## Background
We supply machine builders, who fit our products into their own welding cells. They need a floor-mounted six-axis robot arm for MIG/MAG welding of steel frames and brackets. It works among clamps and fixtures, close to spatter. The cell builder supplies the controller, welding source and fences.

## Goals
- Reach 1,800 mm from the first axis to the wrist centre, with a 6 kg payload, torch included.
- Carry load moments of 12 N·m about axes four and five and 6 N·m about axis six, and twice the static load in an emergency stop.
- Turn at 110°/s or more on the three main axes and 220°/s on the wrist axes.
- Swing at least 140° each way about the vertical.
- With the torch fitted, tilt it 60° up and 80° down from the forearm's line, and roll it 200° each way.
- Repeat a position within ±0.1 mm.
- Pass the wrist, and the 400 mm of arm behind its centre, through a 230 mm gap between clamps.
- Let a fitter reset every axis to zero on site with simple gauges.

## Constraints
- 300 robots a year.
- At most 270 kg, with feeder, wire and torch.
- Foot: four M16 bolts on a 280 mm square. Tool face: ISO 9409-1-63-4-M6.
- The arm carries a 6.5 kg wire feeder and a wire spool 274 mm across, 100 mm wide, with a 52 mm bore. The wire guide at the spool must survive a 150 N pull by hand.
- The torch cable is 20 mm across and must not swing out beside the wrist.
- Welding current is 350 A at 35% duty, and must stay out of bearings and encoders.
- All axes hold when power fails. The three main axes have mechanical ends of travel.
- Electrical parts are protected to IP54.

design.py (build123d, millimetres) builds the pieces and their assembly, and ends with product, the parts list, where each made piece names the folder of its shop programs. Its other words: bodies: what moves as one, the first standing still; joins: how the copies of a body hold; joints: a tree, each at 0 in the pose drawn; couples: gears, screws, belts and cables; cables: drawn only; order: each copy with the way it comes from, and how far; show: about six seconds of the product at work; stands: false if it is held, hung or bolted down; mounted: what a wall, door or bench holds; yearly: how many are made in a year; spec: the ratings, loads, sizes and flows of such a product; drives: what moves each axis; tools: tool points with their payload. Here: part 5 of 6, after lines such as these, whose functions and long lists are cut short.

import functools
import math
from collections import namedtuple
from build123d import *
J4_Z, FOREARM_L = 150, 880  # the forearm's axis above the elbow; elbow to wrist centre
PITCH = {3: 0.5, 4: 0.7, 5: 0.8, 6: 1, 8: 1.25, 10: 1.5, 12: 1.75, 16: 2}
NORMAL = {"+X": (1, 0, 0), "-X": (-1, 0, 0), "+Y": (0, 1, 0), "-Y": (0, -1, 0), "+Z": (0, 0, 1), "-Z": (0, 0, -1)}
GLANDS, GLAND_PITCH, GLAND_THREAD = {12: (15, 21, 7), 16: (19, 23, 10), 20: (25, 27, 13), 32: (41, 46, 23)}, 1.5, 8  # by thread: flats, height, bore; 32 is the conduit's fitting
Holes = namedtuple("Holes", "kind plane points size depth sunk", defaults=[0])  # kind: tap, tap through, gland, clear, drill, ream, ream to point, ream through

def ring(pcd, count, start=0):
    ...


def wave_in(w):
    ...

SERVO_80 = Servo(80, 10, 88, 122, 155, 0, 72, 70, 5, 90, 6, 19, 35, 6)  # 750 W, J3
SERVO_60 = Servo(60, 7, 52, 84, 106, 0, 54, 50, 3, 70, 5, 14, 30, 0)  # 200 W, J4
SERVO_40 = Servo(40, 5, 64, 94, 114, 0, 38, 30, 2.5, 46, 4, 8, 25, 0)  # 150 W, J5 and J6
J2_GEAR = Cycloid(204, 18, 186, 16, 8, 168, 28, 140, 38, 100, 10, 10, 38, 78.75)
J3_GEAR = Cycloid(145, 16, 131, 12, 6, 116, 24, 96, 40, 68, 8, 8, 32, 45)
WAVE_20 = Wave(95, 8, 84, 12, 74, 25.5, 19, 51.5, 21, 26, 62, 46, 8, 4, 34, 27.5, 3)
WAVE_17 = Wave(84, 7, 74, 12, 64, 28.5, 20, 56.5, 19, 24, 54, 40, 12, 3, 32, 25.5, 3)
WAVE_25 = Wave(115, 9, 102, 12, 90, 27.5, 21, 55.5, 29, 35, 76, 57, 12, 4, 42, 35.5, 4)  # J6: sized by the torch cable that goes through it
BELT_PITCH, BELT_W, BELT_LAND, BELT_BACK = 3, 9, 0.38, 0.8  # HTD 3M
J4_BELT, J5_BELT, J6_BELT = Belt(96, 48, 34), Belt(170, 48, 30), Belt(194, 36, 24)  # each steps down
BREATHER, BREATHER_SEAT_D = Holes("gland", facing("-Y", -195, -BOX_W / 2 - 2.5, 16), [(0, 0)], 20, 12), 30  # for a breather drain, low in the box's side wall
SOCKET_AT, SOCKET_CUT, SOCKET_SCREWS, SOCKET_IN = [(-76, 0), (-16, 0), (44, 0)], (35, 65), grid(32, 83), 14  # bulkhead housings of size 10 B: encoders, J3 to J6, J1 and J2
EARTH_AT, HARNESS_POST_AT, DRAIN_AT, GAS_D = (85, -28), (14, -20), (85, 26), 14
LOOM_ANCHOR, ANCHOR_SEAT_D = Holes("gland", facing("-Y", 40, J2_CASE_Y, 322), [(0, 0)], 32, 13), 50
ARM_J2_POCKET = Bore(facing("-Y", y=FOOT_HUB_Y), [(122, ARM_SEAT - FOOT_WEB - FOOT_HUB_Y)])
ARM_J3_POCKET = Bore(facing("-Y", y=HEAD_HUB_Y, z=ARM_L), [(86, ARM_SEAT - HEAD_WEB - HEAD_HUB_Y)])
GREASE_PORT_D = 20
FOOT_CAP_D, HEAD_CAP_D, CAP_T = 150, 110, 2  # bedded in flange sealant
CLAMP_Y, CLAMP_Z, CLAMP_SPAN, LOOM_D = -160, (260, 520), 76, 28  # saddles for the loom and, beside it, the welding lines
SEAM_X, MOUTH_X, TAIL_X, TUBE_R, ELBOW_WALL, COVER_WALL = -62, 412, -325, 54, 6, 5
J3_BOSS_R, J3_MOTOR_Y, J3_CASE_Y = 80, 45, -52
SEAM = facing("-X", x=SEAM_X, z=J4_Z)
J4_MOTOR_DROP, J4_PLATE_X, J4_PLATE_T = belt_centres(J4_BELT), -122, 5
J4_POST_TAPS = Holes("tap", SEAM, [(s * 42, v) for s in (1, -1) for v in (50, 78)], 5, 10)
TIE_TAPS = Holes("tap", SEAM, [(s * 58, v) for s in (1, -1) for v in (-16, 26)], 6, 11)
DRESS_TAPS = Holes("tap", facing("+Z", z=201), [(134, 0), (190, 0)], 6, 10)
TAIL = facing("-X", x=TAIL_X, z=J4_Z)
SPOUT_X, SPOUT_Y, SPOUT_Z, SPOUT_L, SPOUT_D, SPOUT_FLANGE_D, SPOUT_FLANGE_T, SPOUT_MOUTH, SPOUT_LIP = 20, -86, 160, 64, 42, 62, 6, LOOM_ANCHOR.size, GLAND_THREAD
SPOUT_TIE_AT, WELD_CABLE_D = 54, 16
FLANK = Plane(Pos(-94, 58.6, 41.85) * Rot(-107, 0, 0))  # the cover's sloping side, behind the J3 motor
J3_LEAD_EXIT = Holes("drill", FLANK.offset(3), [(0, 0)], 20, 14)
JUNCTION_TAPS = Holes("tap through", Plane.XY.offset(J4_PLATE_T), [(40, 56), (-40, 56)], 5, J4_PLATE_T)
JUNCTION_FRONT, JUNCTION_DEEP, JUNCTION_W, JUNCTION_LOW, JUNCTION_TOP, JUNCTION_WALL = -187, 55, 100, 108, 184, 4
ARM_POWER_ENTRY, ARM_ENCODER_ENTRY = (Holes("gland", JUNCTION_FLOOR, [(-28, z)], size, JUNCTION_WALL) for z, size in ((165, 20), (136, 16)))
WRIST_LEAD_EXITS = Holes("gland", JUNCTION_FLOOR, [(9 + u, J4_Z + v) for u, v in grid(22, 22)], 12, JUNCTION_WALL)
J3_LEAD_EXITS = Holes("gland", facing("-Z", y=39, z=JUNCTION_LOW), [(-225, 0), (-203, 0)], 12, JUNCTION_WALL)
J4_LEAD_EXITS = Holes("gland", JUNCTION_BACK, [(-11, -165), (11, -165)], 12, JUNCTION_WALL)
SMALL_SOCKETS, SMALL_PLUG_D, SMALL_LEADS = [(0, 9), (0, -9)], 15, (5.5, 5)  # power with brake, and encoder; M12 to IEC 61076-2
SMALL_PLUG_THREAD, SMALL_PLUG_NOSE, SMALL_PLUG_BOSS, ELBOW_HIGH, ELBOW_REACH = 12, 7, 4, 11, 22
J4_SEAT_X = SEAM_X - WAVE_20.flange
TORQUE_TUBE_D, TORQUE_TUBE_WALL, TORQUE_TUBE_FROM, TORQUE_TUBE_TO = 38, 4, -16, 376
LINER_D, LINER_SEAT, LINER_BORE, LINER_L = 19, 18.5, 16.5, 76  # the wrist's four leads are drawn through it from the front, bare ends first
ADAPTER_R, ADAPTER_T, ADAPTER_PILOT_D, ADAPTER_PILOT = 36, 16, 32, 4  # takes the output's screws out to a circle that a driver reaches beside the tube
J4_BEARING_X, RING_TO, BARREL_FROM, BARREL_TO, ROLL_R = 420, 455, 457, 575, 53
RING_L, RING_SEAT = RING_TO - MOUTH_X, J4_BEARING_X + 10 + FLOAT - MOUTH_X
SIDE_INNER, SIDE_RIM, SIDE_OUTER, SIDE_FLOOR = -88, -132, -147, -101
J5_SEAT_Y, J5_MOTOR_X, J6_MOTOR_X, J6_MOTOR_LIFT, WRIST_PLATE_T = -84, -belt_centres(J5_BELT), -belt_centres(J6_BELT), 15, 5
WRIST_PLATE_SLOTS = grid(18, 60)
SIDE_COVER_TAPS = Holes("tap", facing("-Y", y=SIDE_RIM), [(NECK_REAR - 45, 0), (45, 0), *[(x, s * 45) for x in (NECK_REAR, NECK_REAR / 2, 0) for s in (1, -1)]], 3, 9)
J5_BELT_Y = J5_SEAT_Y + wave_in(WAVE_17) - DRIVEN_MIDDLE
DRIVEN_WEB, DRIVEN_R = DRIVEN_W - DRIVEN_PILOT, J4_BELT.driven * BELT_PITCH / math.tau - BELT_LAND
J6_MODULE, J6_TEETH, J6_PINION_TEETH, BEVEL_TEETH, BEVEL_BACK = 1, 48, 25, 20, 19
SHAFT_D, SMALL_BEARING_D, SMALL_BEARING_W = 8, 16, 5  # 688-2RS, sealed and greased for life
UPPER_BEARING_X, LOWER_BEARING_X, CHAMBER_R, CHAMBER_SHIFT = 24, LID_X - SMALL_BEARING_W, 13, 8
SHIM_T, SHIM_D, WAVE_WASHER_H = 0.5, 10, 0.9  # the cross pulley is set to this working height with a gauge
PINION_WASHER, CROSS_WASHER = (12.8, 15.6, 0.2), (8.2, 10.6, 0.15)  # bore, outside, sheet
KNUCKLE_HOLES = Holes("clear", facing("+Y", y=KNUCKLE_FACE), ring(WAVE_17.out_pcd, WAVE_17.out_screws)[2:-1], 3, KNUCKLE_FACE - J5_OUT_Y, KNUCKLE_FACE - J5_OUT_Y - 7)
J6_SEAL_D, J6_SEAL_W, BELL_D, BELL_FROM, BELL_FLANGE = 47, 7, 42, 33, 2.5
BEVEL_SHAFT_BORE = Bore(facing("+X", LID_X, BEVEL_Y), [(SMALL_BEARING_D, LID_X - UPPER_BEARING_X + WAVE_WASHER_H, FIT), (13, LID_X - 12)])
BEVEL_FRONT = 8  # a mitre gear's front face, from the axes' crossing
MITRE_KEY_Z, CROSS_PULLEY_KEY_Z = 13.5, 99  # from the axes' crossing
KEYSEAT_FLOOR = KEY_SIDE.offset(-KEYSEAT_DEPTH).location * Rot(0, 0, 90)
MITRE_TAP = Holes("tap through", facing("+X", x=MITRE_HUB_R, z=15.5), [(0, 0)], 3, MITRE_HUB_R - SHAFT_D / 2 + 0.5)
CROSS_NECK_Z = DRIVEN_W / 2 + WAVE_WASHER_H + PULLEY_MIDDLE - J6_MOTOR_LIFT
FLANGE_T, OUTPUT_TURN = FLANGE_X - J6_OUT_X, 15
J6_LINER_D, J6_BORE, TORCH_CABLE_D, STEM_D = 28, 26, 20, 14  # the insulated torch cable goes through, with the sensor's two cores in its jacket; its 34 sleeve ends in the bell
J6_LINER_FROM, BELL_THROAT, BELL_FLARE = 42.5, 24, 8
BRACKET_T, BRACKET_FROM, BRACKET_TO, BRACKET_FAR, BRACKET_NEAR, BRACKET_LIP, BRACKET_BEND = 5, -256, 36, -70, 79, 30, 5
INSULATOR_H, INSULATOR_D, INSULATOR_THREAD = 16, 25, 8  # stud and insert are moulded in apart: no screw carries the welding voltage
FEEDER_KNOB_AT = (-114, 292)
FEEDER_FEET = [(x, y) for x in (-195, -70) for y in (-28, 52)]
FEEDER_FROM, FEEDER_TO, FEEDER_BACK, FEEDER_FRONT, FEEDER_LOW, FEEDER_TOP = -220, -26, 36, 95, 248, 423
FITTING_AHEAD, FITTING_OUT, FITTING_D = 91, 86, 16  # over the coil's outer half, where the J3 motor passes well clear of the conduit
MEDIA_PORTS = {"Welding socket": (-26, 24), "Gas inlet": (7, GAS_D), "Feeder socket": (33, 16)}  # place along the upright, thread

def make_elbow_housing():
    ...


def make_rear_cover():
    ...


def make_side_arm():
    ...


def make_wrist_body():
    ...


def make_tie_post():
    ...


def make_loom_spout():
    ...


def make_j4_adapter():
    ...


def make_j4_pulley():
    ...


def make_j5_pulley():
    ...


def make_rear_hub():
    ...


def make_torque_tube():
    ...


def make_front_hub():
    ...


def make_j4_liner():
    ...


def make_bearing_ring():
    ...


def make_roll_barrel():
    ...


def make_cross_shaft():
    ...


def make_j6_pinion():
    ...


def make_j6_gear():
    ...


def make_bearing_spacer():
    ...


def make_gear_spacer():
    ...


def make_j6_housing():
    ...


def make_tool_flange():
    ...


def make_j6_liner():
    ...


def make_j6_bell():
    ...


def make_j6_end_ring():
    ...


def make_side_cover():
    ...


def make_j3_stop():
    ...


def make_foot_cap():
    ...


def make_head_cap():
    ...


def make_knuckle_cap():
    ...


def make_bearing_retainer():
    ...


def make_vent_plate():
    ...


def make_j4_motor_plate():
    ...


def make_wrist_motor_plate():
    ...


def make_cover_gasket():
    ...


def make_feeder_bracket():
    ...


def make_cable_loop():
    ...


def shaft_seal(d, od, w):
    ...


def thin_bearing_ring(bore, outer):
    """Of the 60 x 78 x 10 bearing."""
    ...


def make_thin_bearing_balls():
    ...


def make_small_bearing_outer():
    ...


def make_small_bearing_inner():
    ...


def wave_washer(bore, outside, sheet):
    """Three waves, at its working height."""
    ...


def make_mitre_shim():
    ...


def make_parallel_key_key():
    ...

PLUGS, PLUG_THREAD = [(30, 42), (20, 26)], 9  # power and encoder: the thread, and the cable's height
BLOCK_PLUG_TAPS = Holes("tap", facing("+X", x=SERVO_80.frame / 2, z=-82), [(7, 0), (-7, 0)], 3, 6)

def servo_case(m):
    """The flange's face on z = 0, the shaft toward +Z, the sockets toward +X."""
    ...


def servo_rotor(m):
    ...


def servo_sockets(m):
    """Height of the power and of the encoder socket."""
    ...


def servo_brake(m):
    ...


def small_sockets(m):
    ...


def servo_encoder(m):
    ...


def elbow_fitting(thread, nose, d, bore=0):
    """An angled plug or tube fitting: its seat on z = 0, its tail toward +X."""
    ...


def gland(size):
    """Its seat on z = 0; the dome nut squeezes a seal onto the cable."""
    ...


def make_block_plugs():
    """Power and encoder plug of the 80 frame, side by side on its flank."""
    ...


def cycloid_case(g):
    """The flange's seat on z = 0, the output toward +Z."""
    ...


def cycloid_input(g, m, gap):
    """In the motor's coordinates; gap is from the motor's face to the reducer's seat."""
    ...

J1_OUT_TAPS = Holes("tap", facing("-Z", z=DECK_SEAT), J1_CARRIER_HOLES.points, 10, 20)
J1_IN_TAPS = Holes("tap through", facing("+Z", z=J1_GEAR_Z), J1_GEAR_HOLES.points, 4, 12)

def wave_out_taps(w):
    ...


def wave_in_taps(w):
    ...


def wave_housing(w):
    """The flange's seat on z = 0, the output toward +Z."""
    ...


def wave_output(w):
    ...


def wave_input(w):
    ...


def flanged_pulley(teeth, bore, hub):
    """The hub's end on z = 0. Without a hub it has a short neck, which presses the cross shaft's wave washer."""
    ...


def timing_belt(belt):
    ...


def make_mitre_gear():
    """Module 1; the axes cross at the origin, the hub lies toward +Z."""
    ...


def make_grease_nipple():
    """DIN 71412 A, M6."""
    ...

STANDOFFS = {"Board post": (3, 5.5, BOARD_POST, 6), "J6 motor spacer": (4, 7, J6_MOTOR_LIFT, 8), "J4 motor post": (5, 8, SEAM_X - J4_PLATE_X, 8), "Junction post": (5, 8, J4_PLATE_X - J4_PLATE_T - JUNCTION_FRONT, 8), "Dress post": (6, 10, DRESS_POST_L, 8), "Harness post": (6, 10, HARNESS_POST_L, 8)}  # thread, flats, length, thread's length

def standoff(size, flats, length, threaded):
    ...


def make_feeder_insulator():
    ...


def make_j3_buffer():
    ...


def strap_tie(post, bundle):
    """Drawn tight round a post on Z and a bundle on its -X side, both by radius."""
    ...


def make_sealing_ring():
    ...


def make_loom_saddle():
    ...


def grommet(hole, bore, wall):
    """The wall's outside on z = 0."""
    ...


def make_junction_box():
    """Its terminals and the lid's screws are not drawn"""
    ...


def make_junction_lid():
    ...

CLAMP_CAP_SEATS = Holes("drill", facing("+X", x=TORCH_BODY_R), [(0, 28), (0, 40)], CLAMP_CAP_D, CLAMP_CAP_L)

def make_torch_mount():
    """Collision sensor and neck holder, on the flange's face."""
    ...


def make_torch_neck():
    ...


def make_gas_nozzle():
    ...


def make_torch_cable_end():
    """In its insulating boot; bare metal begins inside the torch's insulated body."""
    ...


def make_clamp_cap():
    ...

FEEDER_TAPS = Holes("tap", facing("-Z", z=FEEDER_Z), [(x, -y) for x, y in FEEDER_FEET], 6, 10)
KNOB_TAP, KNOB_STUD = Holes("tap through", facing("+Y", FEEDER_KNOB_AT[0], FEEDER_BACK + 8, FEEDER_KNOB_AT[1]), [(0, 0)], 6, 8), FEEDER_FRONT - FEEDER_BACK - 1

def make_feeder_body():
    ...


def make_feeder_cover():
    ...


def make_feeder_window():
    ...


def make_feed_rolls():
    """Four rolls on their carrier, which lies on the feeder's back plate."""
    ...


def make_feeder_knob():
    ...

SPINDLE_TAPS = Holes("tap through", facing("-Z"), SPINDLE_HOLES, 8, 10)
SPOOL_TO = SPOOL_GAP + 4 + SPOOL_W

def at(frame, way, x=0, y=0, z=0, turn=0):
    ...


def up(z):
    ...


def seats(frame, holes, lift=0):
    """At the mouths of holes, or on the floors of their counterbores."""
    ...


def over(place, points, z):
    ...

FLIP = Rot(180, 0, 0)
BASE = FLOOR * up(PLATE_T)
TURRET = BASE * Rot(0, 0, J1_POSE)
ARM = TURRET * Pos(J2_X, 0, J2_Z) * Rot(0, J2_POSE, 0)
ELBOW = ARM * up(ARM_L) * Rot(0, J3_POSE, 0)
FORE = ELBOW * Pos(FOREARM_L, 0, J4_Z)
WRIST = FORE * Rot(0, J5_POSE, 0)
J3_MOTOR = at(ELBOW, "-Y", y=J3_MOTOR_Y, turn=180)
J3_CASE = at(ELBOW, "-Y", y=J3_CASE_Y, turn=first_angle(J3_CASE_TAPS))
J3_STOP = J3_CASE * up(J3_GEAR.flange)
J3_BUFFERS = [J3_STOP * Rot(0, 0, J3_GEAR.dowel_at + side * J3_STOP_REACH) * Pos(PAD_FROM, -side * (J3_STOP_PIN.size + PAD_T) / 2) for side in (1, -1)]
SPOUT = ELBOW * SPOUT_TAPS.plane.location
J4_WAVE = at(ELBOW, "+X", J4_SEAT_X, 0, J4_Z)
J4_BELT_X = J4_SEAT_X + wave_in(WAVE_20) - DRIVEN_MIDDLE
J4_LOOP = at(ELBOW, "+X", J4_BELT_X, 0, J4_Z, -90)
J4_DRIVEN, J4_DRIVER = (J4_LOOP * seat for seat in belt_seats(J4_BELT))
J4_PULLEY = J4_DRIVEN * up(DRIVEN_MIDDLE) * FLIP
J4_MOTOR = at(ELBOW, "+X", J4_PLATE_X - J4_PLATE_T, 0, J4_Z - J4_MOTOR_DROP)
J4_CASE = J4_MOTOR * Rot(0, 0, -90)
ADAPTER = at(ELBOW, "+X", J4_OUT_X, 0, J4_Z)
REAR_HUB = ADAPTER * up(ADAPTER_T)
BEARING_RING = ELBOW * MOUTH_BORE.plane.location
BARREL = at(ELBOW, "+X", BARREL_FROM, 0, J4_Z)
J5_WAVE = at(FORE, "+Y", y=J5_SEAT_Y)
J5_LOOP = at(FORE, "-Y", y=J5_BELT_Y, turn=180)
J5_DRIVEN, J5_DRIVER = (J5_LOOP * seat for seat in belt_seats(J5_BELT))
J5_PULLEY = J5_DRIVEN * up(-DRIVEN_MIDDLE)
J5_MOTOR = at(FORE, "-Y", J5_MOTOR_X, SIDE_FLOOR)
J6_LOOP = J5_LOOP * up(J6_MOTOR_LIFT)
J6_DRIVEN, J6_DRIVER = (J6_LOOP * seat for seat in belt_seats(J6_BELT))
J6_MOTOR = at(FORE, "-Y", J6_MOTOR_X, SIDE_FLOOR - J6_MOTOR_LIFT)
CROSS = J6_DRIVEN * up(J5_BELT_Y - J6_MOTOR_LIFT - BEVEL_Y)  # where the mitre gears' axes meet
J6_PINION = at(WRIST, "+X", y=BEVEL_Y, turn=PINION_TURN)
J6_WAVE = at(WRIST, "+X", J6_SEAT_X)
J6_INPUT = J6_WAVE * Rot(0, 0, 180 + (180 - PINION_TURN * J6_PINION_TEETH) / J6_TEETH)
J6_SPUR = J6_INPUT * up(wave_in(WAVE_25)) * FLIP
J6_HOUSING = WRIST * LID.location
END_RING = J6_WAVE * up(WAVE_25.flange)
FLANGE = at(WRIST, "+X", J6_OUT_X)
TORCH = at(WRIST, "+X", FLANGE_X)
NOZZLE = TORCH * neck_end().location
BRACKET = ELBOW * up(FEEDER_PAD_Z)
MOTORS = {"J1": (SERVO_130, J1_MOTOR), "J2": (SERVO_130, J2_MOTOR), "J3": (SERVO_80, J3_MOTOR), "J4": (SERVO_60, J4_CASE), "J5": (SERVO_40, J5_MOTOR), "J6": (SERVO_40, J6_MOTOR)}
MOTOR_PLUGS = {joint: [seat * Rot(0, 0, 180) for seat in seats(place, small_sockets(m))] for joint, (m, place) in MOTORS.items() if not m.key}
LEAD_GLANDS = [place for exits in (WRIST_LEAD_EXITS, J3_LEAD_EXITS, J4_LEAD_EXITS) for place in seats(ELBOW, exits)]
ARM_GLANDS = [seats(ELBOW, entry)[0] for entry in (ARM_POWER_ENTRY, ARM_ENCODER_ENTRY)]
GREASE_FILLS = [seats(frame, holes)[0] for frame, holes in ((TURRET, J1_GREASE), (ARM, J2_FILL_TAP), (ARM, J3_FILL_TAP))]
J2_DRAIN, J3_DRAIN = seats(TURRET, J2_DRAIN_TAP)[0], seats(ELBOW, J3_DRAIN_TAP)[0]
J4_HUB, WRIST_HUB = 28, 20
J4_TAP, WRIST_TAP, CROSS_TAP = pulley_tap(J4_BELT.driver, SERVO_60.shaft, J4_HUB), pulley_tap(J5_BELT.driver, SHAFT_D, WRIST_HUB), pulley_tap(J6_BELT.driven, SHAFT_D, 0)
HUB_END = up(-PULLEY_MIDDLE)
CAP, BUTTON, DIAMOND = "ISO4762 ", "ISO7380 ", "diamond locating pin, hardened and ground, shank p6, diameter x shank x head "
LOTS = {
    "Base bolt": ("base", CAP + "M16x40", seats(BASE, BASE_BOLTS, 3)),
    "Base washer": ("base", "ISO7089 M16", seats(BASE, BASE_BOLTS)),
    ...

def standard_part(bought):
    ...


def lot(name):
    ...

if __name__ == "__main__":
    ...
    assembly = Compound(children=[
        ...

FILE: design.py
        ARM * ARM_J2_POCKET.plane.location * make_foot_cap(),  # Foot cap-1
        ARM * ARM_J3_POCKET.plane.location * make_head_cap(),  # Head cap-1
        *[ARM * pocket.plane.location * up(CAP_T) * grommet(GREASE_PORT_D, 0, CAP_T) for pocket in (ARM_J2_POCKET, ARM_J3_POCKET)],  # Blind grommet
        *[at(ARM, "-Y", y=CLAMP_Y, z=z) * make_loom_saddle() for z in CLAMP_Z],  # Loom saddle
        ELBOW * make_elbow_housing(),  # Elbow housing-1
        J3_CASE * cycloid_case(J3_GEAR),  # J3 reducer case-1
        J3_STOP * make_j3_stop(),  # J3 stop-1
        *[place * make_j3_buffer() for place in J3_BUFFERS],  # J3 buffer
        J3_MOTOR * servo_case(SERVO_80),  # J3 motor stator-1
        J3_MOTOR * servo_brake(SERVO_80),  # J3 motor brake-1
        J3_MOTOR * servo_encoder(SERVO_80),  # J3 motor encoder-1
        J3_MOTOR * servo_rotor(SERVO_80),  # J3 motor rotor-1
        J3_MOTOR * make_block_plugs(),  # J3 motor plugs-1
        J3_MOTOR * cycloid_input(J3_GEAR, SERVO_80, J3_MOTOR_Y - J3_CASE_Y),  # J3 reducer input-1
        GREASE_FILLS[2] * make_grease_nipple(),  # J3 grease nipple-1
        J3_DRAIN * make_sealing_ring(),  # J3 plug ring-1
        J4_WAVE * wave_housing(WAVE_20),  # J4 reducer housing-1
        J4_DRIVEN * up(J4_SEAT_X - J4_BELT_X) * wave_input(WAVE_20),  # J4 reducer input-1
        J4_PULLEY * make_j4_pulley(),  # J4 pulley-1
        J4_LOOP * timing_belt(J4_BELT),  # J4 belt-1
        J4_DRIVER * HUB_END * flanged_pulley(J4_BELT.driver, SERVO_60.shaft, J4_HUB),  # J4 motor pulley-1
        J4_CASE * servo_case(SERVO_60),  # J4 motor stator-1
        J4_CASE * servo_brake(SERVO_60),  # J4 motor brake-1
        J4_CASE * servo_encoder(SERVO_60),  # J4 motor encoder-1
        J4_DRIVER * up(J4_PLATE_X - J4_PLATE_T - J4_BELT_X) * servo_rotor(SERVO_60),  # J4 motor rotor-1
        J4_MOTOR * make_j4_motor_plate(),  # J4 motor plate-1
        *[place * standoff(*STANDOFFS["J4 motor post"]) for place in seats(ELBOW, J4_POST_TAPS)],  # J4 motor post
        *[place * FLIP * standoff(*STANDOFFS["Junction post"]) for place in over(J4_MOTOR, JUNCTION_TAPS.points, 0)],  # Junction post
        ELBOW * make_junction_box(),  # Junction box-1
        ELBOW * make_junction_lid(),  # Junction lid-1
        ARM_GLANDS[0] * gland(ARM_POWER_ENTRY.size),  # Power gland-1
        ARM_GLANDS[1] * gland(ARM_ENCODER_ENTRY.size),  # Encoder gland-1
        *[place * gland(WRIST_LEAD_EXITS.size) for place in LEAD_GLANDS],  # Lead gland
        *[plugs[0] * elbow_fitting(SMALL_PLUG_THREAD, SMALL_PLUG_NOSE, SMALL_PLUG_D) for plugs in MOTOR_PLUGS.values()],  # Small power plug
        *[plugs[1] * elbow_fitting(SMALL_PLUG_THREAD, SMALL_PLUG_NOSE, SMALL_PLUG_D) for plugs in MOTOR_PLUGS.values()],  # Small encoder plug
        BEARING_RING * make_bearing_ring(),  # Bearing ring-1
        BEARING_RING * up(J4_BEARING_X - MOUTH_X) * thin_bearing_ring(71.7, 78),  # J4 bearing outer ring-1
        BEARING_RING * up(J4_BEARING_X - MOUTH_X) * make_thin_bearing_balls(),  # J4 bearing balls-1
        BEARING_RING * up(J4_BEARING_X - MOUTH_X) * thin_bearing_ring(60, 66.3),  # J4 bearing inner ring-1
        BEARING_RING * up(RING_L - 1) * FLIP * shaft_seal(60, 80, 8),  # J4 shaft seal-1
        ELBOW * make_cable_loop(),  # Cable loop-1
        *[place * standoff(*STANDOFFS["Dress post"]) for place in seats(ELBOW, DRESS_TAPS)],  # Dress post
        ELBOW * SEAM.location * make_cover_gasket(),  # Cover gasket-1
        *[place * make_tie_post() for place in seats(ELBOW, TIE_TAPS)],  # Tie post
        ELBOW * make_rear_cover(),  # Rear cover-1
        ELBOW * TAIL.location * make_vent_plate(),  # Vent plate-1
        SPOUT * make_loom_spout(),  # Loom spout-1
        SPOUT * up(SPOUT_TIE_AT) * Rot(0, 0, -90) * strap_tie(SPOUT_D / 2, WELD_CABLE_D / 2),  # Spout tie-1
        ELBOW * FLANK.location * up(0.2) * grommet(J3_LEAD_EXIT.size, 15, 5.4),  # Lead grommet-1
        BRACKET * make_feeder_bracket(),  # Feeder bracket-1
        *[place * make_feeder_insulator() for place in over(BRACKET, FEEDER_FEET, BRACKET_T)],  # Feeder insulator
        ELBOW * make_feeder_body(),  # Feeder body-1
        ELBOW * make_feed_rolls(),  # Feed rolls-1
        ELBOW * make_feeder_cover(),  # Feeder cover-1
        at(ELBOW, "-Y", y=FEEDER_FRONT) * make_feeder_window(),  # Feeder window-1
        at(ELBOW, "+Y", FEEDER_KNOB_AT[0], FEEDER_FRONT, FEEDER_KNOB_AT[1]) * make_feeder_knob(),  # Feeder knob-1
        J4_WAVE * wave_output(WAVE_20),  # J4 reducer output-1
        ADAPTER * make_j4_adapter(),  # J4 adapter-1
        REAR_HUB * make_rear_hub(),  # Rear hub-1
        ADAPTER * up(ADAPTER_T - ADAPTER_PILOT - LINER_L) * make_j4_liner(),  # J4 liner-1
        at(ELBOW, "+X", TORQUE_TUBE_FROM, 0, J4_Z) * make_torque_tube(),  # Torque tube-1
        at(ELBOW, "+X", TORQUE_TUBE_TO, 0, J4_Z) * make_front_hub(),  # Front hub-1
        BARREL * make_roll_barrel(),  # Roll barrel-1
        FORE * make_side_arm(),  # Side arm-1
        FORE * SIDE_COVER_TAPS.plane.location * make_side_cover(),  # Side cover-1
        J5_WAVE * wave_housing(WAVE_17),  # J5 reducer housing-1
        J5_PULLEY * up(wave_in(WAVE_17)) * FLIP * wave_input(WAVE_17),  # J5 reducer input-1
        J5_PULLEY * make_j5_pulley(),  # J5 pulley-1
        J5_LOOP * timing_belt(J5_BELT),  # J5 belt-1
        J5_DRIVER * HUB_END * flanged_pulley(J5_BELT.driver, SHAFT_D, WRIST_HUB),  # J5 motor pulley-1
        J5_MOTOR * servo_case(SERVO_40),  # J5 motor stator-1
        J5_MOTOR * servo_brake(SERVO_40),  # J5 motor brake-1
        J5_MOTOR * servo_encoder(SERVO_40),  # J5 motor encoder-1
        J5_DRIVER * up(J5_BELT_Y - SIDE_FLOOR) * servo_rotor(SERVO_40),  # J5 motor rotor-1
        J6_LOOP * timing_belt(J6_BELT),  # J6 belt-1
        J6_DRIVER * HUB_END * flanged_pulley(J6_BELT.driver, SHAFT_D, WRIST_HUB),  # J6 motor pulley-1
        J6_MOTOR * servo_case(SERVO_40),  # J6 motor stator-1
        J6_MOTOR * servo_brake(SERVO_40),  # J6 motor brake-1
        J6_MOTOR * servo_encoder(SERVO_40),  # J6 motor encoder-1
        J6_DRIVER * up(J5_BELT_Y - SIDE_FLOOR) * servo_rotor(SERVO_40),  # J6 motor rotor-1
        *[place * make_wrist_motor_plate() for place in (J5_MOTOR, J6_MOTOR)],  # Wrist motor plate
        *[place * standoff(*STANDOFFS["J6 motor spacer"]) for place in over(J6_MOTOR, WRIST_PLATE_SLOTS, -J6_MOTOR_LIFT)],  # J6 motor spacer
        CROSS * up(BEVEL_FRONT) * make_cross_shaft(),  # Cross shaft-1
        J6_DRIVEN * HUB_END * flanged_pulley(J6_BELT.driven, SHAFT_D, 0),  # Cross pulley-1
        CROSS * make_mitre_gear(),  # Cross mitre gear-1

        *[place * KEYSEAT_FLOOR * make_parallel_key_key() for place in (CROSS * up(MITRE_KEY_Z), CROSS * up(CROSS_PULLEY_KEY_Z), J6_PINION * up(MITRE_KEY_Z))],  # Shaft key
        *[place * up(BEVEL_BACK - SHIM_T) * make_mitre_shim() for place in (CROSS, J6_PINION)],  # Mitre shim
        J6_DRIVEN * HUB_END * up(CROSS_NECK_Z - WAVE_WASHER_H) * wave_washer(*CROSS_WASHER),  # Cross wave washer-1
        J5_PULLEY * up(DRIVEN_WEB - SMALL_BEARING_W) * make_small_bearing_outer(),  # Pulley bearing outer ring-1
        J5_PULLEY * up(DRIVEN_WEB - SMALL_BEARING_W) * make_small_bearing_inner(),  # Pulley bearing inner ring-1
        CROSS * up(BEVEL_BACK) * make_small_bearing_outer(),  # Cross bearing outer ring-1
        CROSS * up(BEVEL_BACK) * make_small_bearing_inner(),  # Cross bearing inner ring-1
        at(WRIST, "+Y", y=J5_SEAT_Y) * wave_output(WAVE_17),  # J5 reducer output-1
        WRIST * make_wrist_body(),  # Wrist body-1
        WRIST * KNUCKLE_HOLES.plane.location * make_knuckle_cap(),  # Knuckle cap-1
        J6_PINION * make_mitre_gear(),  # Pinion mitre gear-1
        J6_PINION * up(BEVEL_BACK) * make_gear_spacer(),  # Gear spacer-1
        J6_PINION * make_j6_pinion(),  # J6 pinion-1
        J6_PINION * up(UPPER_BEARING_X) * make_small_bearing_outer(),  # Upper pinion bearing outer ring-1
        J6_PINION * up(UPPER_BEARING_X) * make_small_bearing_inner(),  # Upper pinion bearing inner ring-1
        J6_PINION * up(LOWER_BEARING_X) * make_small_bearing_outer(),  # Lower pinion bearing outer ring-1
        J6_PINION * up(LOWER_BEARING_X) * make_small_bearing_inner(),  # Lower pinion bearing inner ring-1
        J6_PINION * up(UPPER_BEARING_X + SMALL_BEARING_W) * make_bearing_spacer(),  # Bearing spacer-1
        J6_PINION * up(UPPER_BEARING_X - WAVE_WASHER_H) * wave_washer(*PINION_WASHER),  # Pinion wave washer-1
        WRIST * BEVEL_SHAFT_BORE.plane.location * make_bearing_retainer(),  # Bearing retainer-1
        at(WRIST, "+X") * make_j6_bell(),  # J6 bell-1
        J6_HOUSING * up(-J6_SEAL_W) * shaft_seal(J6_LINER_D, J6_SEAL_D, J6_SEAL_W),  # J6 shaft seal-1
        J6_HOUSING * make_j6_housing(),  # J6 housing-1
        J6_WAVE * wave_housing(WAVE_25),  # J6 reducer housing-1
        END_RING * make_j6_end_ring(),  # J6 end ring-1
        J6_INPUT * wave_input(WAVE_25),  # J6 reducer input-1
        J6_SPUR * make_j6_gear(),  # J6 gear-1
        J6_WAVE * Rot(0, 0, OUTPUT_TURN) * wave_output(WAVE_25),  # J6 reducer output-1
        FLANGE * make_tool_flange(),  # Tool flange-1
        at(WRIST, "+X", J6_LINER_FROM) * make_j6_liner(),  # J6 liner-1
        TORCH * make_torch_mount(),  # Torch mount-1
        TORCH * make_torch_neck(),  # Torch neck-1
        NOZZLE * make_gas_nozzle(),  # Gas nozzle-1
        TORCH * make_torch_cable_end(),  # Torch cable end-1
        *[place * make_clamp_cap() for place in seats(TORCH, CLAMP_CAP_SEATS)],  # Clamp cap
        *lot("Base bolt"),  # Base bolt
        *lot("Base washer"),  # Base washer
        *lot("Base dowel"),  # Base dowel
        *lot("Base diamond pin"),  # Base diamond pin
        *lot("J1 carrier screw"),  # J1 carrier screw
        *lot("J1 carrier dowel"),  # J1 carrier dowel
        *lot("J1 carrier O-ring"),  # J1 carrier O-ring
        *lot("Sleeve O-ring"),  # Sleeve O-ring
        *lot("Sleeve screw"),  # Sleeve screw
        *lot("Stop block screw"),  # Stop block screw
        *lot("Connector plate screw"),  # Connector plate screw
        *lot("Socket screw"),  # Socket screw
        *lot("Drum screw"),  # Drum screw
        *lot("Deck plug"),  # Deck plug
        *lot("Earth washer"),  # Earth washer
        *lot("Earth screw"),  # Earth screw
        *lot("Earth nut"),  # Earth nut
        *lot("Board screw"),  # Board screw
        *lot("J1 case screw"),  # J1 case screw
        *lot("J1 case dowel"),  # J1 case dowel
        *lot("J1 case O-ring"),  # J1 case O-ring
        *lot("Stop peg screw"),  # Stop peg screw
        *lot("J1 motor screw"),  # J1 motor screw
        *lot("J1 motor O-ring"),  # J1 motor O-ring
        *lot("Centre gear screw"),  # Centre gear screw
        *lot("J1 pinion set screw"),  # J1 pinion set screw
        *lot("J2 motor screw"),  # J2 motor screw
        *lot("J2 motor O-ring"),  # J2 motor O-ring
        *lot("J2 input screw"),  # J2 input screw
        *lot("J2 case screw"),  # J2 case screw
        *lot("J2 case dowel"),  # J2 case dowel
        *lot("J2 case O-ring"),  # J2 case O-ring
        *lot("J2 drain plug"),  # J2 drain plug
        *lot("Gland plate screw"),  # Gland plate screw
        *lot("Disc plug"),  # Disc plug
        *lot("Spool bracket screw"),  # Spool bracket screw
        *lot("Media bracket screw"),  # Media bracket screw
        *lot("Front buffer screw"),  # Front buffer screw
        *lot("Rear buffer screw"),  # Rear buffer screw
        *lot("Spindle screw"),  # Spindle screw
        *lot("J2 carrier washer"),  # J2 carrier washer
        *lot("J2 carrier screw"),  # J2 carrier screw
        *lot("J2 carrier dowel"),  # J2 carrier dowel
        *lot("J2 carrier O-ring"),  # J2 carrier O-ring
        *lot("J3 carrier washer"),  # J3 carrier washer
        *lot("J3 carrier screw"),  # J3 carrier screw
        *lot("J3 carrier dowel"),  # J3 carrier dowel
        *lot("J3 carrier O-ring"),  # J3 carrier O-ring
        *lot("J3 stop pin"),  # J3 stop pin
        *lot("Foot cap screw"),  # Foot cap screw
        *lot("Head cap screw"),  # Head cap screw
        *lot("Saddle screw"),  # Saddle screw
        *lot("J3 motor screw"),  # J3 motor screw
        *lot("J3 motor O-ring"),  # J3 motor O-ring
        *lot("J3 plug screw"),  # J3 plug screw
        *lot("J3 input screw"),  # J3 input screw
        *lot("J3 case screw"),  # J3 case screw
        *lot("J3 case dowel"),  # J3 case dowel
        *lot("J3 stop screw"),  # J3 stop screw
        *lot("J3 case O-ring"),  # J3 case O-ring
        *lot("J3 drain plug"),  # J3 drain plug
        *lot("Boss screw"),  # Boss screw
        *lot("J4 reducer screw"),  # J4 reducer screw
        *lot("J4 motor screw"),  # J4 motor screw
        *lot("J4 plate screw"),  # J4 plate screw
        *lot("Junction screw"),  # Junction screw
        *lot("Spout screw"),  # Spout screw
        *lot("Dress post screw"),  # Dress post screw
        *lot("Dress post washer"),  # Dress post washer
        *lot("Bearing ring screw"),  # Bearing ring screw
        *lot("Cover dowel"),  # Cover dowel
        *lot("Cover diamond pin"),  # Cover diamond pin
        *lot("Vent plate screw"),  # Vent plate screw
        *lot("Feeder bracket screw"),  # Feeder bracket screw
        *lot("Feeder screw"),  # Feeder screw
        *lot("J4 pulley screw"),  # J4 pulley screw
        *lot("J4 set screw"),  # J4 set screw
        *lot("J4 adapter screw"),  # J4 adapter screw
        *lot("Rear hub screw"),  # Rear hub screw
        *lot("Barrel screw"),  # Barrel screw
        *lot("Side arm screw"),  # Side arm screw
        *lot("Side arm dowel"),  # Side arm dowel
        *lot("J5 reducer screw"),  # J5 reducer screw
        *lot("J5 motor screw"),  # J5 motor screw
        *lot("J6 motor screw"),  # J6 motor screw
        *lot("J5 plate screw"),  # J5 plate screw
        *lot("J6 plate screw"),  # J6 plate screw
        *lot("Side cover screw"),  # Side cover screw
        *lot("J5 pulley screw"),  # J5 pulley screw
        *lot("J5 set screw"),  # J5 set screw
        *lot("J6 set screw"),  # J6 set screw
        *lot("Cross pulley set screw"),  # Cross pulley set screw
        *lot("Cross mitre set screw"),  # Cross mitre set screw
        *lot("Pinion mitre set screw"),  # Pinion mitre set screw
        *lot("Retainer screw"),  # Retainer screw
        *lot("Knuckle screw"),  # Knuckle screw
        *lot("Knuckle cap screw"),  # Knuckle cap screw
        *lot("J6 housing dowel"),  # J6 housing dowel
        *lot("J6 housing diamond pin"),  # J6 housing diamond pin
        *lot("J6 housing screw"),  # J6 housing screw
        *lot("J6 reducer screw"),  # J6 reducer screw
        *lot("J6 gear screw"),  # J6 gear screw
        *lot("Flange screw"),  # Flange screw
        *lot("Flange dowel"),  # Flange dowel
        *lot("Torch screw"),  # Torch screw
        *lot("Torch clamp screw"),  # Torch clamp screw
    ])


# ================================================================ the product
COPIES = {"Motor lead gland": 4, "Conduit gland": 2, "Blind grommet": 2, "Dress post": 2, "Shaft key": 3, "Mitre shim": 2, "Clamp cap": 2, "Sleeve bush": 2, "J2 buffer": 2, "J3 buffer": 2, "Junction post": 2, "Lead gland": len(LEAD_GLANDS), "Small power plug": 3, "Small encoder plug": 3, "Board post": 4, "Power plug": 2, "Encoder plug": 2, "Loom saddle": 2, "J4 motor post": 4, "Tie post": 4, "Feeder insulator": 4, "Wrist motor plate": 2, "J6 motor spacer": 4} | {name: len(places) for name, (_, _, places) in LOTS.items()}
LINKS = {
    "base": ["Mounting plate", "Base", "J1 reducer carrier", "Cable sleeve", "Sleeve bush", "Harness post", "Harness tie", "Earth lug", "Stop block", "Connector plate", "Harness socket", "Arm socket", "Power socket", "J1 drain fitting", "J1 drain outlet", "J1 drain nut", "J1 drain stopper", "Breather drain", "Board post", "Battery board"],
    "turret": ["Turret", "J1 reducer case", "J1 gear bearing outer ring", "J1 gear bearing balls", "J1 shaft seal", "Stop peg", "J1 buffer", "Buffer post", "J2 buffer", "J1 motor stator", "J1 motor brake", "J1 motor encoder", "Power plug", "Encoder plug", "J2 motor stator", "J2 motor brake", "J2 motor encoder", "J2 reducer case", "J1 grease nipple", "J2 plug ring", "Gland plate", "Motor lead gland", "Conduit gland-1", "Eye bolt", "Media bracket", *MEDIA_PORTS, *[f"{port} nut" for port in MEDIA_PORTS], "Spool bracket", "Spool spindle", "Mast", "Conduit coupling", "Conduit nut", "Conduit sleeve"],
    "J1 input": ["J1 reducer input", "Centre gear", "J1 gear bearing inner ring"],
    "J1 rotor": ["J1 motor rotor", "J1 pinion"],
    "J2 rotor": ["J2 motor rotor", "J2 reducer input"],
    "spool": ["Spool hub", "Spool", "Wire coil", "Spool nut"],
    "arm": ["Lower arm", "J2 reducer carrier", "J3 reducer carrier", "Foot cap", "Head cap", "J2 grease nipple", "J3 grease nipple", "Blind grommet", "Loom saddle"],
    "elbow": ["Elbow housing", "J3 reducer case", "J3 stop", "J3 buffer", "J3 motor stator", "J3 motor brake", "J3 motor encoder", "J3 motor plugs", "J3 plug ring", "J4 reducer housing", "J4 belt", "J4 motor stator", "J4 motor brake", "J4 motor encoder", "J4 motor plate", "J4 motor post", "Junction post", "Junction box", "Junction lid", "Power gland", "Encoder gland", "Lead gland", "Small power plug-1", "Small encoder plug-1", "Loom spout", "Spout tie", "Bearing ring", "J4 bearing outer ring", "J4 bearing balls", "J4 shaft seal", "Cable loop", "Dress post", "Cover gasket", "Tie post", "Rear cover", "Vent plate", "Conduit gland-2", "Lead grommet", "Feeder bracket", "Feeder insulator", "Feeder body", "Feed rolls", "Feeder cover", "Feeder window", "Feeder knob"],
    "J3 rotor": ["J3 motor rotor", "J3 reducer input"],
    "J4 input": ["J4 reducer input", "J4 pulley"],
    "J4 rotor": ["J4 motor pulley", "J4 motor rotor"],
    "forearm": ["J4 bearing inner ring", "J4 reducer output", "J4 adapter", "Rear hub", "J4 liner", "Torque tube", "Front hub", "Roll barrel", "Side arm", "Side cover", "J5 reducer housing", "J5 belt", "J5 motor stator", "J5 motor brake", "J5 motor encoder", "J6 belt", "J6 motor stator", "J6 motor brake", "J6 motor encoder", "Wrist motor plate", "J6 motor spacer", "Small power plug-2", "Small encoder plug-2", "Small power plug-3", "Small encoder plug-3"],
    "J5 input": ["J5 reducer input", "J5 pulley", "Pulley bearing outer ring"],
    "J5 rotor": ["J5 motor pulley", "J5 motor rotor"],
    "J6 rotor": ["J6 motor pulley", "J6 motor rotor"],
    "cross shaft": ["Cross shaft", "Cross pulley", "Cross mitre gear", "Shaft key-1", "Shaft key-2", "Mitre shim-1", "Cross wave washer", "Pulley bearing inner ring", "Cross bearing inner ring"],
    "wrist": ["Cross bearing outer ring", "J5 reducer output", "Wrist body", "Knuckle cap", "Upper pinion bearing outer ring", "Lower pinion bearing outer ring", "Pinion wave washer", "Bearing retainer", "J6 bell", "J6 shaft seal", "J6 housing", "J6 reducer housing", "J6 end ring"],
    "J6 pinion": ["Pinion mitre gear", "Shaft key-3", "Mitre shim-2", "Gear spacer", "Bearing spacer", "J6 pinion", "Upper pinion bearing inner ring", "Lower pinion bearing inner ring"],
    "J6 input": ["J6 reducer input", "J6 gear"],
    "flange": ["J6 reducer output", "Tool flange", "J6 liner", "Torch mount", "Torch neck", "Gas nozzle", "Torch cable end", "Clamp cap"],
}
FRAMES = {"base": BASE, "turret": TURRET, "arm": ARM, "elbow": ELBOW, "forearm": FORE, "wrist": WRIST, "flange": WRIST}
TEAL, BLACK, GREY, BLUE = "#17697c paint", "#151618 paint", "#24292d paint", "#1c3fb4 paint"
RUBBER, ZINC, ALLOY, STEEL = "black rubber", "zinc steel", "aluminium 6061-T6", "steel C45"
STEEL_DENSITY = 0.00785  # grams a cubic millimetre


def copies(*names):
    """Every copy of the pieces named; a name with its number, or a group's, stands for itself."""
    return [copy for name in names for copy in ([name] if name[0] == "@" or name.rpartition("-")[2].isdigit() else [f"{name}-{k + 1}" for k in range(COPIES.get(name, 1))])]


def spot(frame, x=0, y=0, z=0):
    return [round(v, 3) for v in (frame * Pos(x, y, z)).position]


def toward(frame, way="+Z"):
    return [round(v, 6) for v in (frame * Pos(*(NORMAL[way] if isinstance(way, str) else way))).position - frame.position]


def made(name, material, finish, **more):
    return {name: {"folder": name.lower().replace(" ", "_"), "material": material, "finish": finish, **more}}


def thread(d, pitch, start, end, male=False):
    return {"male": male, "d": d, "pitch": pitch, "from": [0, 0, start], "to": [0, 0, end]}


def tapped(*patterns):
    return [{"male": False, "d": h.size, "pitch": GLAND_PITCH if h.kind == "gland" else PITCH[h.size], "from": spot(h.plane.location, u, v), "to": spot(h.plane.location, u, v, -h.depth)} for h in patterns for u, v in h.points]


def unit(bought, *parts):
    """The parts of something bought: name, material, finish, grams, and threads if it has any."""
    return {name: {"bought": bought, "material": material, "finish": finish, "grams": grams, **({"threads": rest[0]} if rest else {})} for name, material, finish, grams, *rest in parts}


def lot_piece(bought):
    if bought.startswith(DIAMOND):
        return {"bought": bought, "material": "bearing steel 100Cr6", "finish": "steel", "grams": round(STEEL_DENSITY * standard_part(bought).volume, 1)}
    return {"bought": bought}


def servo(joint, rating, grams):
    m = MOTORS[joint][0]
    end = [[thread(m.screw, PITCH[m.screw], m.shaft_l, m.shaft_l - 2.2 * m.screw)]] if m.key else []
    necks = [[[{"male": True, "d": d, "pitch": 1, "from": [m.frame / 2 + 3, 0, z], "to": [m.frame / 2 + 3 + PLUG_THREAD, 0, z]}]] if m.brake_d else [] for (d, _), z in zip(PLUGS, servo_sockets(m))]
    socket = [] if m.key else [[{**one, "pitch": 1} for one in tapped(small_sockets(m))]]
    return unit(f"AC servo motor {m.frame} frame, 220 V {rating}, with oil seal, thermal protector, 24 V spring brake and 17 bit absolute encoder",
                (f"{joint} motor stator", ALLOY, BLACK, grams[0], *[tapped(BLOCK_PLUG_TAPS)] * (m == SERVO_80)), (f"{joint} motor rotor", STEEL, "steel", grams[1], *end),
                (f"{joint} motor brake", STEEL, BLACK, grams[2], *necks[0]), (f"{joint} motor encoder", "PA6-GF30", "#1e1215 plastic", grams[3], *necks[1], *socket))


def cycloid(joint, g, bought, grams):
    taps = Holes("tap", Plane.XY.offset(g.out), ring(g.out_pcd, g.out_screws), g.out_screw, 2 * g.out_screw)
    return unit(bought, (f"{joint} reducer case", STEEL, "blackened steel", grams[0]), (f"{joint} reducer carrier", STEEL, "steel", grams[1], tapped(taps)), (f"{joint} reducer input", STEEL, "steel", grams[2]))


def strain_wave(joint, w, bought, grams):
    return unit(bought, (f"{joint} reducer housing", STEEL, "blackened steel", grams[0]), (f"{joint} reducer output", STEEL, "steel", grams[1], tapped(wave_out_taps(w))), (f"{joint} reducer input", STEEL, "steel", grams[2], tapped(wave_in_taps(w))))


def thin_bearing(name, sealing):
    return unit(f"thin section bearing 60 x 78 x 10, radial, 11.4 kN, {sealing}", *[(f"{name} {part}", "bearing steel 100Cr6", "steel", grams) for part, grams in (("outer ring", 48.6), ("inner ring", 42.7), ("balls", 11.9))])


def spacer(name, material, finish, grams):
    size, _, length, threaded = STANDOFFS[name]
    return unit(f"hexagon standoff M{size} x {length}, male and female", (name, material, finish, grams, [thread(size, PITCH[size], 0, -threaded, True), thread(size, PITCH[size], length, length - threaded)]))


def wave_spring(name, bought, grams):
    return {name: {"bought": bought, "material": "spring steel", "finish": "blackened steel", "grams": grams, "flexible": True}}


def cable_gland(name, size, grips, grams):
    return unit(f"screw-in gland for a tapped M{size} x 1.5 entry, without locknut, grips {grips} mm, nylon, IP68", (name, "PA6", "black plastic", grams, [thread(size, GLAND_PITCH, 0, -GLAND_THREAD, True)]))


def belt_and_pulley(joint, belt, bore, tap, grams):
    return (unit(f"timing belt round-tooth 3 mm, 9 wide, endless, {belt.teeth * BELT_PITCH} long, {belt.teeth} teeth", (f"{joint} belt", "rubber CR", RUBBER, round(0.07 * belt.teeth)))
            | unit(f"timing pulley HTD 3M, {belt.driver} teeth, 9 mm belt, bore {bore} with keyway", (f"{joint} motor pulley", ALLOY, "aluminium", grams, tapped(tap))))


PIECES = {
    **made("Mounting plate", "mild steel S235", "#9a9b8c paint"),
    **made("Base", "cast iron", BLACK),
    **made("Cable sleeve", STEEL, "blackened steel"),
    **made("Stop block", STEEL, "blackened steel"),
    **made("Connector plate", "mild steel S235", ZINC),
    **made("Battery board", "FR4", "green"),
    **made("Turret", "ductile iron", TEAL),
    **made("Gland plate", "mild steel S235", BLACK),
    **made("Centre gear", "alloy steel 42CrMo4", "steel"),
    **made("J1 pinion", "alloy steel 42CrMo4", "steel"),
    **made("Stop peg", STEEL, "blackened steel"),
    **made("Buffer post", ALLOY, BLACK),
    **made("Media bracket", "mild steel S235", BLACK),
    **made("Spool bracket", "structural steel S355", BLACK),
    **made("Mast", "structural steel S355", BLACK),
    **made("Lower arm", "aluminium A356", TEAL),
    **made("Foot cap", "aluminium 5052-H32", TEAL),
    **made("Head cap", "aluminium 5052-H32", TEAL),
    **made("Elbow housing", "aluminium A356", TEAL, threads=tapped(TIE_TAPS)),
    **made("J3 stop", "structural steel S355", "blackened steel"),
    **made("J4 pulley", ALLOY, "aluminium"),
    **made("J4 motor plate", "mild steel S235", ZINC),
    **made("Loom spout", ALLOY, BLACK),
    **made("Bearing ring", ALLOY, TEAL),
    **made("Cable loop", "stainless steel 304", "stainless steel"),
    **made("Cover gasket", "rubber NBR", RUBBER),
    **made("Tie post", "free-cutting steel 11SMnPb30", ZINC, threads=[thread(6, 1, -2, -10, True)]),
    **made("Rear cover", "aluminium A356", TEAL),
    **made("Vent plate", "aluminium 5052-H32", TEAL),
    **made("Feeder bracket", "mild steel S235", BLACK),
    **made("J4 adapter", STEEL, "steel"),
    **made("Rear hub", "structural steel S355", "steel"),
    **made("Torque tube", "structural steel S355", "steel"),
    **made("Front hub", "structural steel S355", "steel"),
    **made("J4 liner", "stainless steel 303", "stainless steel"),
    **made("Roll barrel", ALLOY, TEAL),
    **made("Side arm", "aluminium A356", TEAL),
    **made("Side cover", ALLOY, TEAL),
    **made("J5 pulley", ALLOY, "aluminium"),
    **made("Wrist motor plate", "mild steel S235", ZINC),
    **made("Cross shaft", "alloy steel 42CrMo4", "steel"),
    **made("Wrist body", "aluminium A356", GREY),
    **made("Knuckle cap", "aluminium 5052-H32", GREY),
    **made("J6 pinion", "alloy steel 42CrMo4", "steel"),
    **made("Bearing spacer", STEEL, "steel"),
    **made("Bearing retainer", "mild steel S235", ZINC),
    **made("Gear spacer", STEEL, "steel"),
    **made("J6 housing", ALLOY, GREY),
    **made("J6 end ring", ALLOY, GREY),
    **made("J6 gear", "alloy steel 42CrMo4", "steel"),
    **made("Tool flange", STEEL, "blackened steel"),
    **made("J6 liner", "stainless steel 303", "stainless steel"),
    **made("J6 bell", "acetal (POM)", "black plastic"),
    **{name: lot_piece(bought) for name, (_, bought, _) in LOTS.items()},
    **servo("J1", "2 kW, 7.7 N m, 7.5 A, 3000 rpm at most", (6500, 2600, 1500, 400)),
    **servo("J2", "2 kW, 7.7 N m, 7.5 A, 3000 rpm at most", (6500, 2600, 1500, 400)),
    **servo("J3", "750 W, 2.4 N m, 4 A, 5000 rpm at most", (1900, 700, 700, 150)),
    **servo("J4", "200 W, 0.64 N m, 1.6 A, 6000 rpm at most", (700, 250, 350, 80)),
    **servo("J5", "150 W, 0.48 N m, 1.6 A, 6000 rpm at most", (440, 135, 180, 45)),
    **servo("J6", "150 W, 0.48 N m, 1.6 A, 6000 rpm at most", (440, 135, 180, 45)),
    **unit("hollow cycloidal reducer, 32.5 to 1, 490 N m, with main bearings and seals", ("J1 reducer case", STEEL, "blackened steel", 4700), ("J1 reducer carrier", STEEL, "steel", 9050, tapped(J1_OUT_TAPS)), ("J1 reducer input", STEEL, "steel", 770, tapped(J1_IN_TAPS))),
    **cycloid("J2", J2_GEAR, "cycloidal reducer, 121 to 1, 784 N m, with main bearings and seal", (3000, 6600, 500)),
    **cycloid("J3", J3_GEAR, "cycloidal reducer, 121 to 1, 245 N m, with main bearings and seal", (1400, 2800, 500)),
    **strain_wave("J4", WAVE_20, "hollow-shaft strain wave reducer size 20, ratio 80, 34 N m, with cross roller bearing", (938, 276, 120)),
    **strain_wave("J5", WAVE_17, "hollow-shaft strain wave reducer size 17, ratio 80, 22 N m, with cross roller bearing", (680, 200, 120)),
    **strain_wave("J6", WAVE_25, "hollow-shaft strain wave reducer size 25, ratio 30, 27 N m, with cross roller bearing", (1470, 450, 150)),
    **thin_bearing("J1 gear bearing", "open"),
    **thin_bearing("J4 bearing", "2RS, greased for life"),  # its two seals are not drawn
    **{f"{name} bearing {part} ring": {"bought": "BEARING 688"} for name in ("Pulley", "Cross", "Upper pinion", "Lower pinion") for part in ("outer", "inner")},
    **belt_and_pulley("J4", J4_BELT, SERVO_60.shaft, J4_TAP, 30),
    **belt_and_pulley("J5", J5_BELT, SHAFT_D, WRIST_TAP, 24),
    **belt_and_pulley("J6", J6_BELT, SHAFT_D, WRIST_TAP, 17),
    **unit(f"timing pulley HTD 3M, {J6_BELT.driven} teeth, 9 mm belt, bore 8 with keyway, short hub", ("Cross pulley", ALLOY, "aluminium", 30, tapped(CROSS_TAP))),
    **unit("mitre gear module 1, 20 teeth, bore 8 with keyway, hardened", *[(f"{name} mitre gear", STEEL, "steel", 11, tapped(MITRE_TAP)) for name in ("Cross", "Pinion")]),
    **unit("parallel key DIN6885 A 2 x 2 x 8, steel C45", ("Shaft key", STEEL, "steel", 0.24)),
    **unit("shim pack 8 x 10, 0.2 to 0.8 thick in steps of 0.05", ("Mitre shim", "stainless steel 304", "stainless steel", 0.1)),
    **wave_spring("Pinion wave washer", "wave spring washer for bearing 625, 15.6 x 12.8 x 0.2, 20 N", 0.1),
    **wave_spring("Cross wave washer", "wave spring washer for an 8 mm shaft, 10.6 x 8.2 x 0.15, 1.25 high when free, 15 N", 0.04),
    **unit("rotary shaft seal 50 x 72 x 8, type A, nbr", ("J1 shaft seal", "rubber NBR", RUBBER, 34)),
    **unit("rotary shaft seal 60 x 80 x 8, type A, nbr", ("J4 shaft seal", "rubber NBR", RUBBER, 38.7)),
    **unit("rotary shaft seal 28 x 47 x 7, type A, nbr", ("J6 shaft seal", "rubber NBR", RUBBER, 15)),
    **unit("eye bolt DIN 580 M12", ("Eye bolt", STEEL, ZINC, 163, [thread(12, 1.75, 0, -20.5, True)])),
    **unit("grease nipple DIN 71412 A M6", *[(f"{joint} grease nipple", STEEL, ZINC, 3, [thread(6, 1, 0, -5, True)]) for joint in ("J1", "J2", "J3")]),
    **spacer("Board post", "brass C360", "brass", 2),
    **spacer("J6 motor spacer", "free-cutting steel 11SMnPb30", ZINC, 5),
    **spacer("J4 motor post", "free-cutting steel 11SMnPb30", ZINC, 26),
    **spacer("Junction post", "free-cutting steel 11SMnPb30", ZINC, 26),
    **spacer("Dress post", "free-cutting steel 11SMnPb30", "blackened steel", 23),
    **spacer("Harness post", "free-cutting steel 11SMnPb30", ZINC, 82),
    **unit("polyester standoff insulator 25 x 16, M6 stud and insert, 600 V", ("Feeder insulator", "bakelite", "black plastic", 20, [thread(6, 1, 0, INSULATOR_THREAD), thread(6, 1, INSULATOR_H, INSULATOR_H + INSULATOR_THREAD, True)])),
    **unit("polyurethane buffer bush 28 x 46 x 20, 90 Shore A", ("J1 buffer", "TPU", "black plastic", 25)),
    **unit("domed polyurethane buffer 50 x 40, 90 Shore A, with a steel washer moulded in for an M10 screw", ("J2 buffer", "TPU", "black plastic", 85)),
    **unit("polyurethane buffer pad 13 x 18 x 8, 95 Shore A", ("J3 buffer", "TPU", "black plastic", 2)),
    **unit("push-in edge protection bush for a 44 mm tube bore", ("Sleeve bush", "PA6", "black plastic", 10)),
    **unit("keyed rectangular bulkhead connector size 10 B with two locking levers, 42 poles and earth, 10 A 250 V", ("Harness socket", "aluminium A380", "grey paint", 160)),
    **unit("keyed rectangular bulkhead connector size 10 B with two locking levers, 18 poles and earth, 16 A 500 V", ("Arm socket", "aluminium A380", "grey paint", 160)),
    **unit("keyed rectangular bulkhead connector size 10 B with two locking levers, 6 poles of 40 A, 12 of 10 A and earth, 400 V", ("Power socket", "aluminium A380", "grey paint", 180)),
    **unit("angled ring terminal M5, 4 mm2", ("Earth lug", "copper", "nickel", 2)),
    **unit("heavy nylon strap tie, 7.6 wide, 540 N, drawn tight and trimmed", *[(name, "PA6", "black plastic", 3) for name in ("Harness tie", "Spout tie")]),
    **unit("flat sealing ring DIN 7603 6 x 10 x 1, copper", *[(f"{joint} plug ring", "copper", "copper", 0.4) for joint in ("J2", "J3")]),
    **unit("welding current panel socket 50-70, insulated, 400 A", ("Welding socket", "brass C360", "black plastic", 70, [thread(24, 1.5, 0, -SOCKET_IN, True)])),
    **unit("panel nut M24 x 1.5", ("Welding socket nut", "brass C360", "brass", 14, [thread(24, 1.5, 0, 5)])),
    **unit("push-in bulkhead fitting for 8 mm gas hose", ("Gas inlet", "brass C360", "nickel", 30, [thread(GAS_D, 1, 0, -SOCKET_IN, True)])),
    **unit("panel nut M14 x 1", *[(name, "brass C360", "nickel", 8, [thread(GAS_D, 1, 0, 5)]) for name in ("Gas inlet nut", "J1 drain nut")]),
    **unit("keyed round panel socket M16, 8 poles, 5 A", ("Feeder socket", "brass C360", "nickel", 30, [thread(16, 1.5, 0, -SOCKET_IN, True)])),
    **unit("swivel push-in elbow M8 for 8 mm grease tube", ("J1 drain fitting", "brass C360", "nickel", 16, [thread(8, 1.25, 0, -7, True)])),
    **unit("push-in bulkhead fitting for 8 mm grease tube", ("J1 drain outlet", "brass C360", "nickel", 30, [thread(GAS_D, 1, 0, -SOCKET_IN, True)])),
    **unit("blanking plug for 8 mm push-in fittings", ("J1 drain stopper", "PA6", "black plastic", 2)),
    **unit("breather drain M20 x 1.5, with seal, IP66", ("Breather drain", "brass C360", "nickel", 44, [thread(BREATHER.size, GLAND_PITCH, 0, -GLAND_THREAD, True)])),
    **unit("keyed angled power and brake plug, 7 poles, 25 A", ("Power plug", "aluminium A380", BLACK, 110, [thread(PLUGS[0][0], 1, 0, PLUG_THREAD + 1)])),
    **unit("keyed angled encoder plug, 10 poles, shielded", ("Encoder plug", "aluminium A380", BLACK, 45, [thread(PLUGS[1][0], 1, 0, PLUG_THREAD + 1)])),
    **unit("keyed power, brake and encoder plugs for the 80 frame", ("J3 motor plugs", "PA6-GF30", "black plastic", 30)),
    **unit("terminal box 100 x 76 x 55 with cage clamp terminals: 18 of 16 A 500 V for power, brakes and earth, and behind a partition 30 for the encoders and thermal protectors",
           ("Junction box", "PA6-GF30", "grey plastic", 260, tapped(ARM_POWER_ENTRY, ARM_ENCODER_ENTRY, WRIST_LEAD_EXITS, J3_LEAD_EXITS)), ("Junction lid", "PA6-GF30", "grey plastic", 50, tapped(J4_LEAD_EXITS._replace(depth=JUNCTION_WALL + 2)))),
    **cable_gland("Power gland", 20, "7 to 13", 12),
    **cable_gland("Encoder gland", 16, "4.5 to 10", 7),
    **cable_gland("Lead gland", 12, "3.5 to 7", 4),
    **unit("moulded angled plug M12, M-coded, 5 poles and earth, 8 A 630 V", ("Small power plug", "PA6-GF30", "black plastic", 14, [thread(SMALL_PLUG_THREAD, 1, 0, -SMALL_PLUG_NOSE, True)])),
    **unit("moulded angled plug M12, A-coded, 8 poles, shielded, 2 A 30 V", ("Small encoder plug", "PA6-GF30", "black plastic", 14, [thread(SMALL_PLUG_THREAD, 1, 0, -SMALL_PLUG_NOSE, True)])),
    **unit("double saddle clip for two 28 mm conduits", ("Loom saddle", "mild steel S235", ZINC, 40)),
    **unit("blind rubber grommet for a 20 mm hole, 2 mm wall", ("Blind grommet", "rubber EPDM", RUBBER, 3)),
    **unit("slit rubber grommet for a 20 mm hole, bore 15, 5 mm wall", ("Lead grommet", "rubber EPDM", RUBBER, 2)),
    **unit("gland M32 x 1.5 for 28 mm corrugated conduit, with strain relief and an insert for a 12 and a 9 mm cable, IP66", ("Conduit gland", "PA6", "black plastic", 45, [thread(LOOM_ANCHOR.size, GLAND_PITCH, 0, -GLAND_THREAD, True)])),
    **cable_gland("Motor lead gland", 16, "4.5 to 10", 7),
    **unit("braked spool holder for EN ISO 544 spools", ("Spool spindle", STEEL, ZINC, 700, tapped(SPINDLE_TAPS)), ("Spool hub", "PA6-GF30", "black plastic", 200, [thread(48, 3, SPOOL_TO - 1, SPOOL_TO + 14, True)])),
    **unit("spool holder nut", ("Spool nut", "PA6-GF30", "black plastic", 50, [thread(48, 3, 0, 16)])),
    **unit("spool of 1.2 mm welding wire ER70S-6, part used", ("Spool", "ABS", "#121214 plastic", 700), ("Wire coil", "mild steel S235", "copper", 11000)),
    **unit("wire conduit end with quick coupling and insulating liner", ("Conduit coupling", "brass C360", "nickel", 190, [thread(FITTING_D, 1.5, 0, -22, True)]), ("Conduit sleeve", "PA6", "#121214 plastic", 220)),
    **unit("panel nut M16 x 1.5", *[(name, "brass C360", "nickel", 9, [thread(FITTING_D, 1.5, 0, 5)]) for name in ("Conduit nut", "Feeder socket nut")]),
    **unit("robot wire feeder, four rolls, 24 V 80 W, with gas valve and Euro connector", ("Feeder body", "aluminium A380", BLACK, 4800, tapped(FEEDER_TAPS)), ("Feed rolls", STEEL, "steel", 1100, tapped(KNOB_TAP)), ("Feeder cover", "aluminium 5052-H32", BLUE, 420), ("Feeder window", "PC", "clear", 22), ("Feeder knob", "PA6", "black plastic", 25, [thread(6, 1, 12 - KNOB_STUD, -KNOB_STUD, True)])),
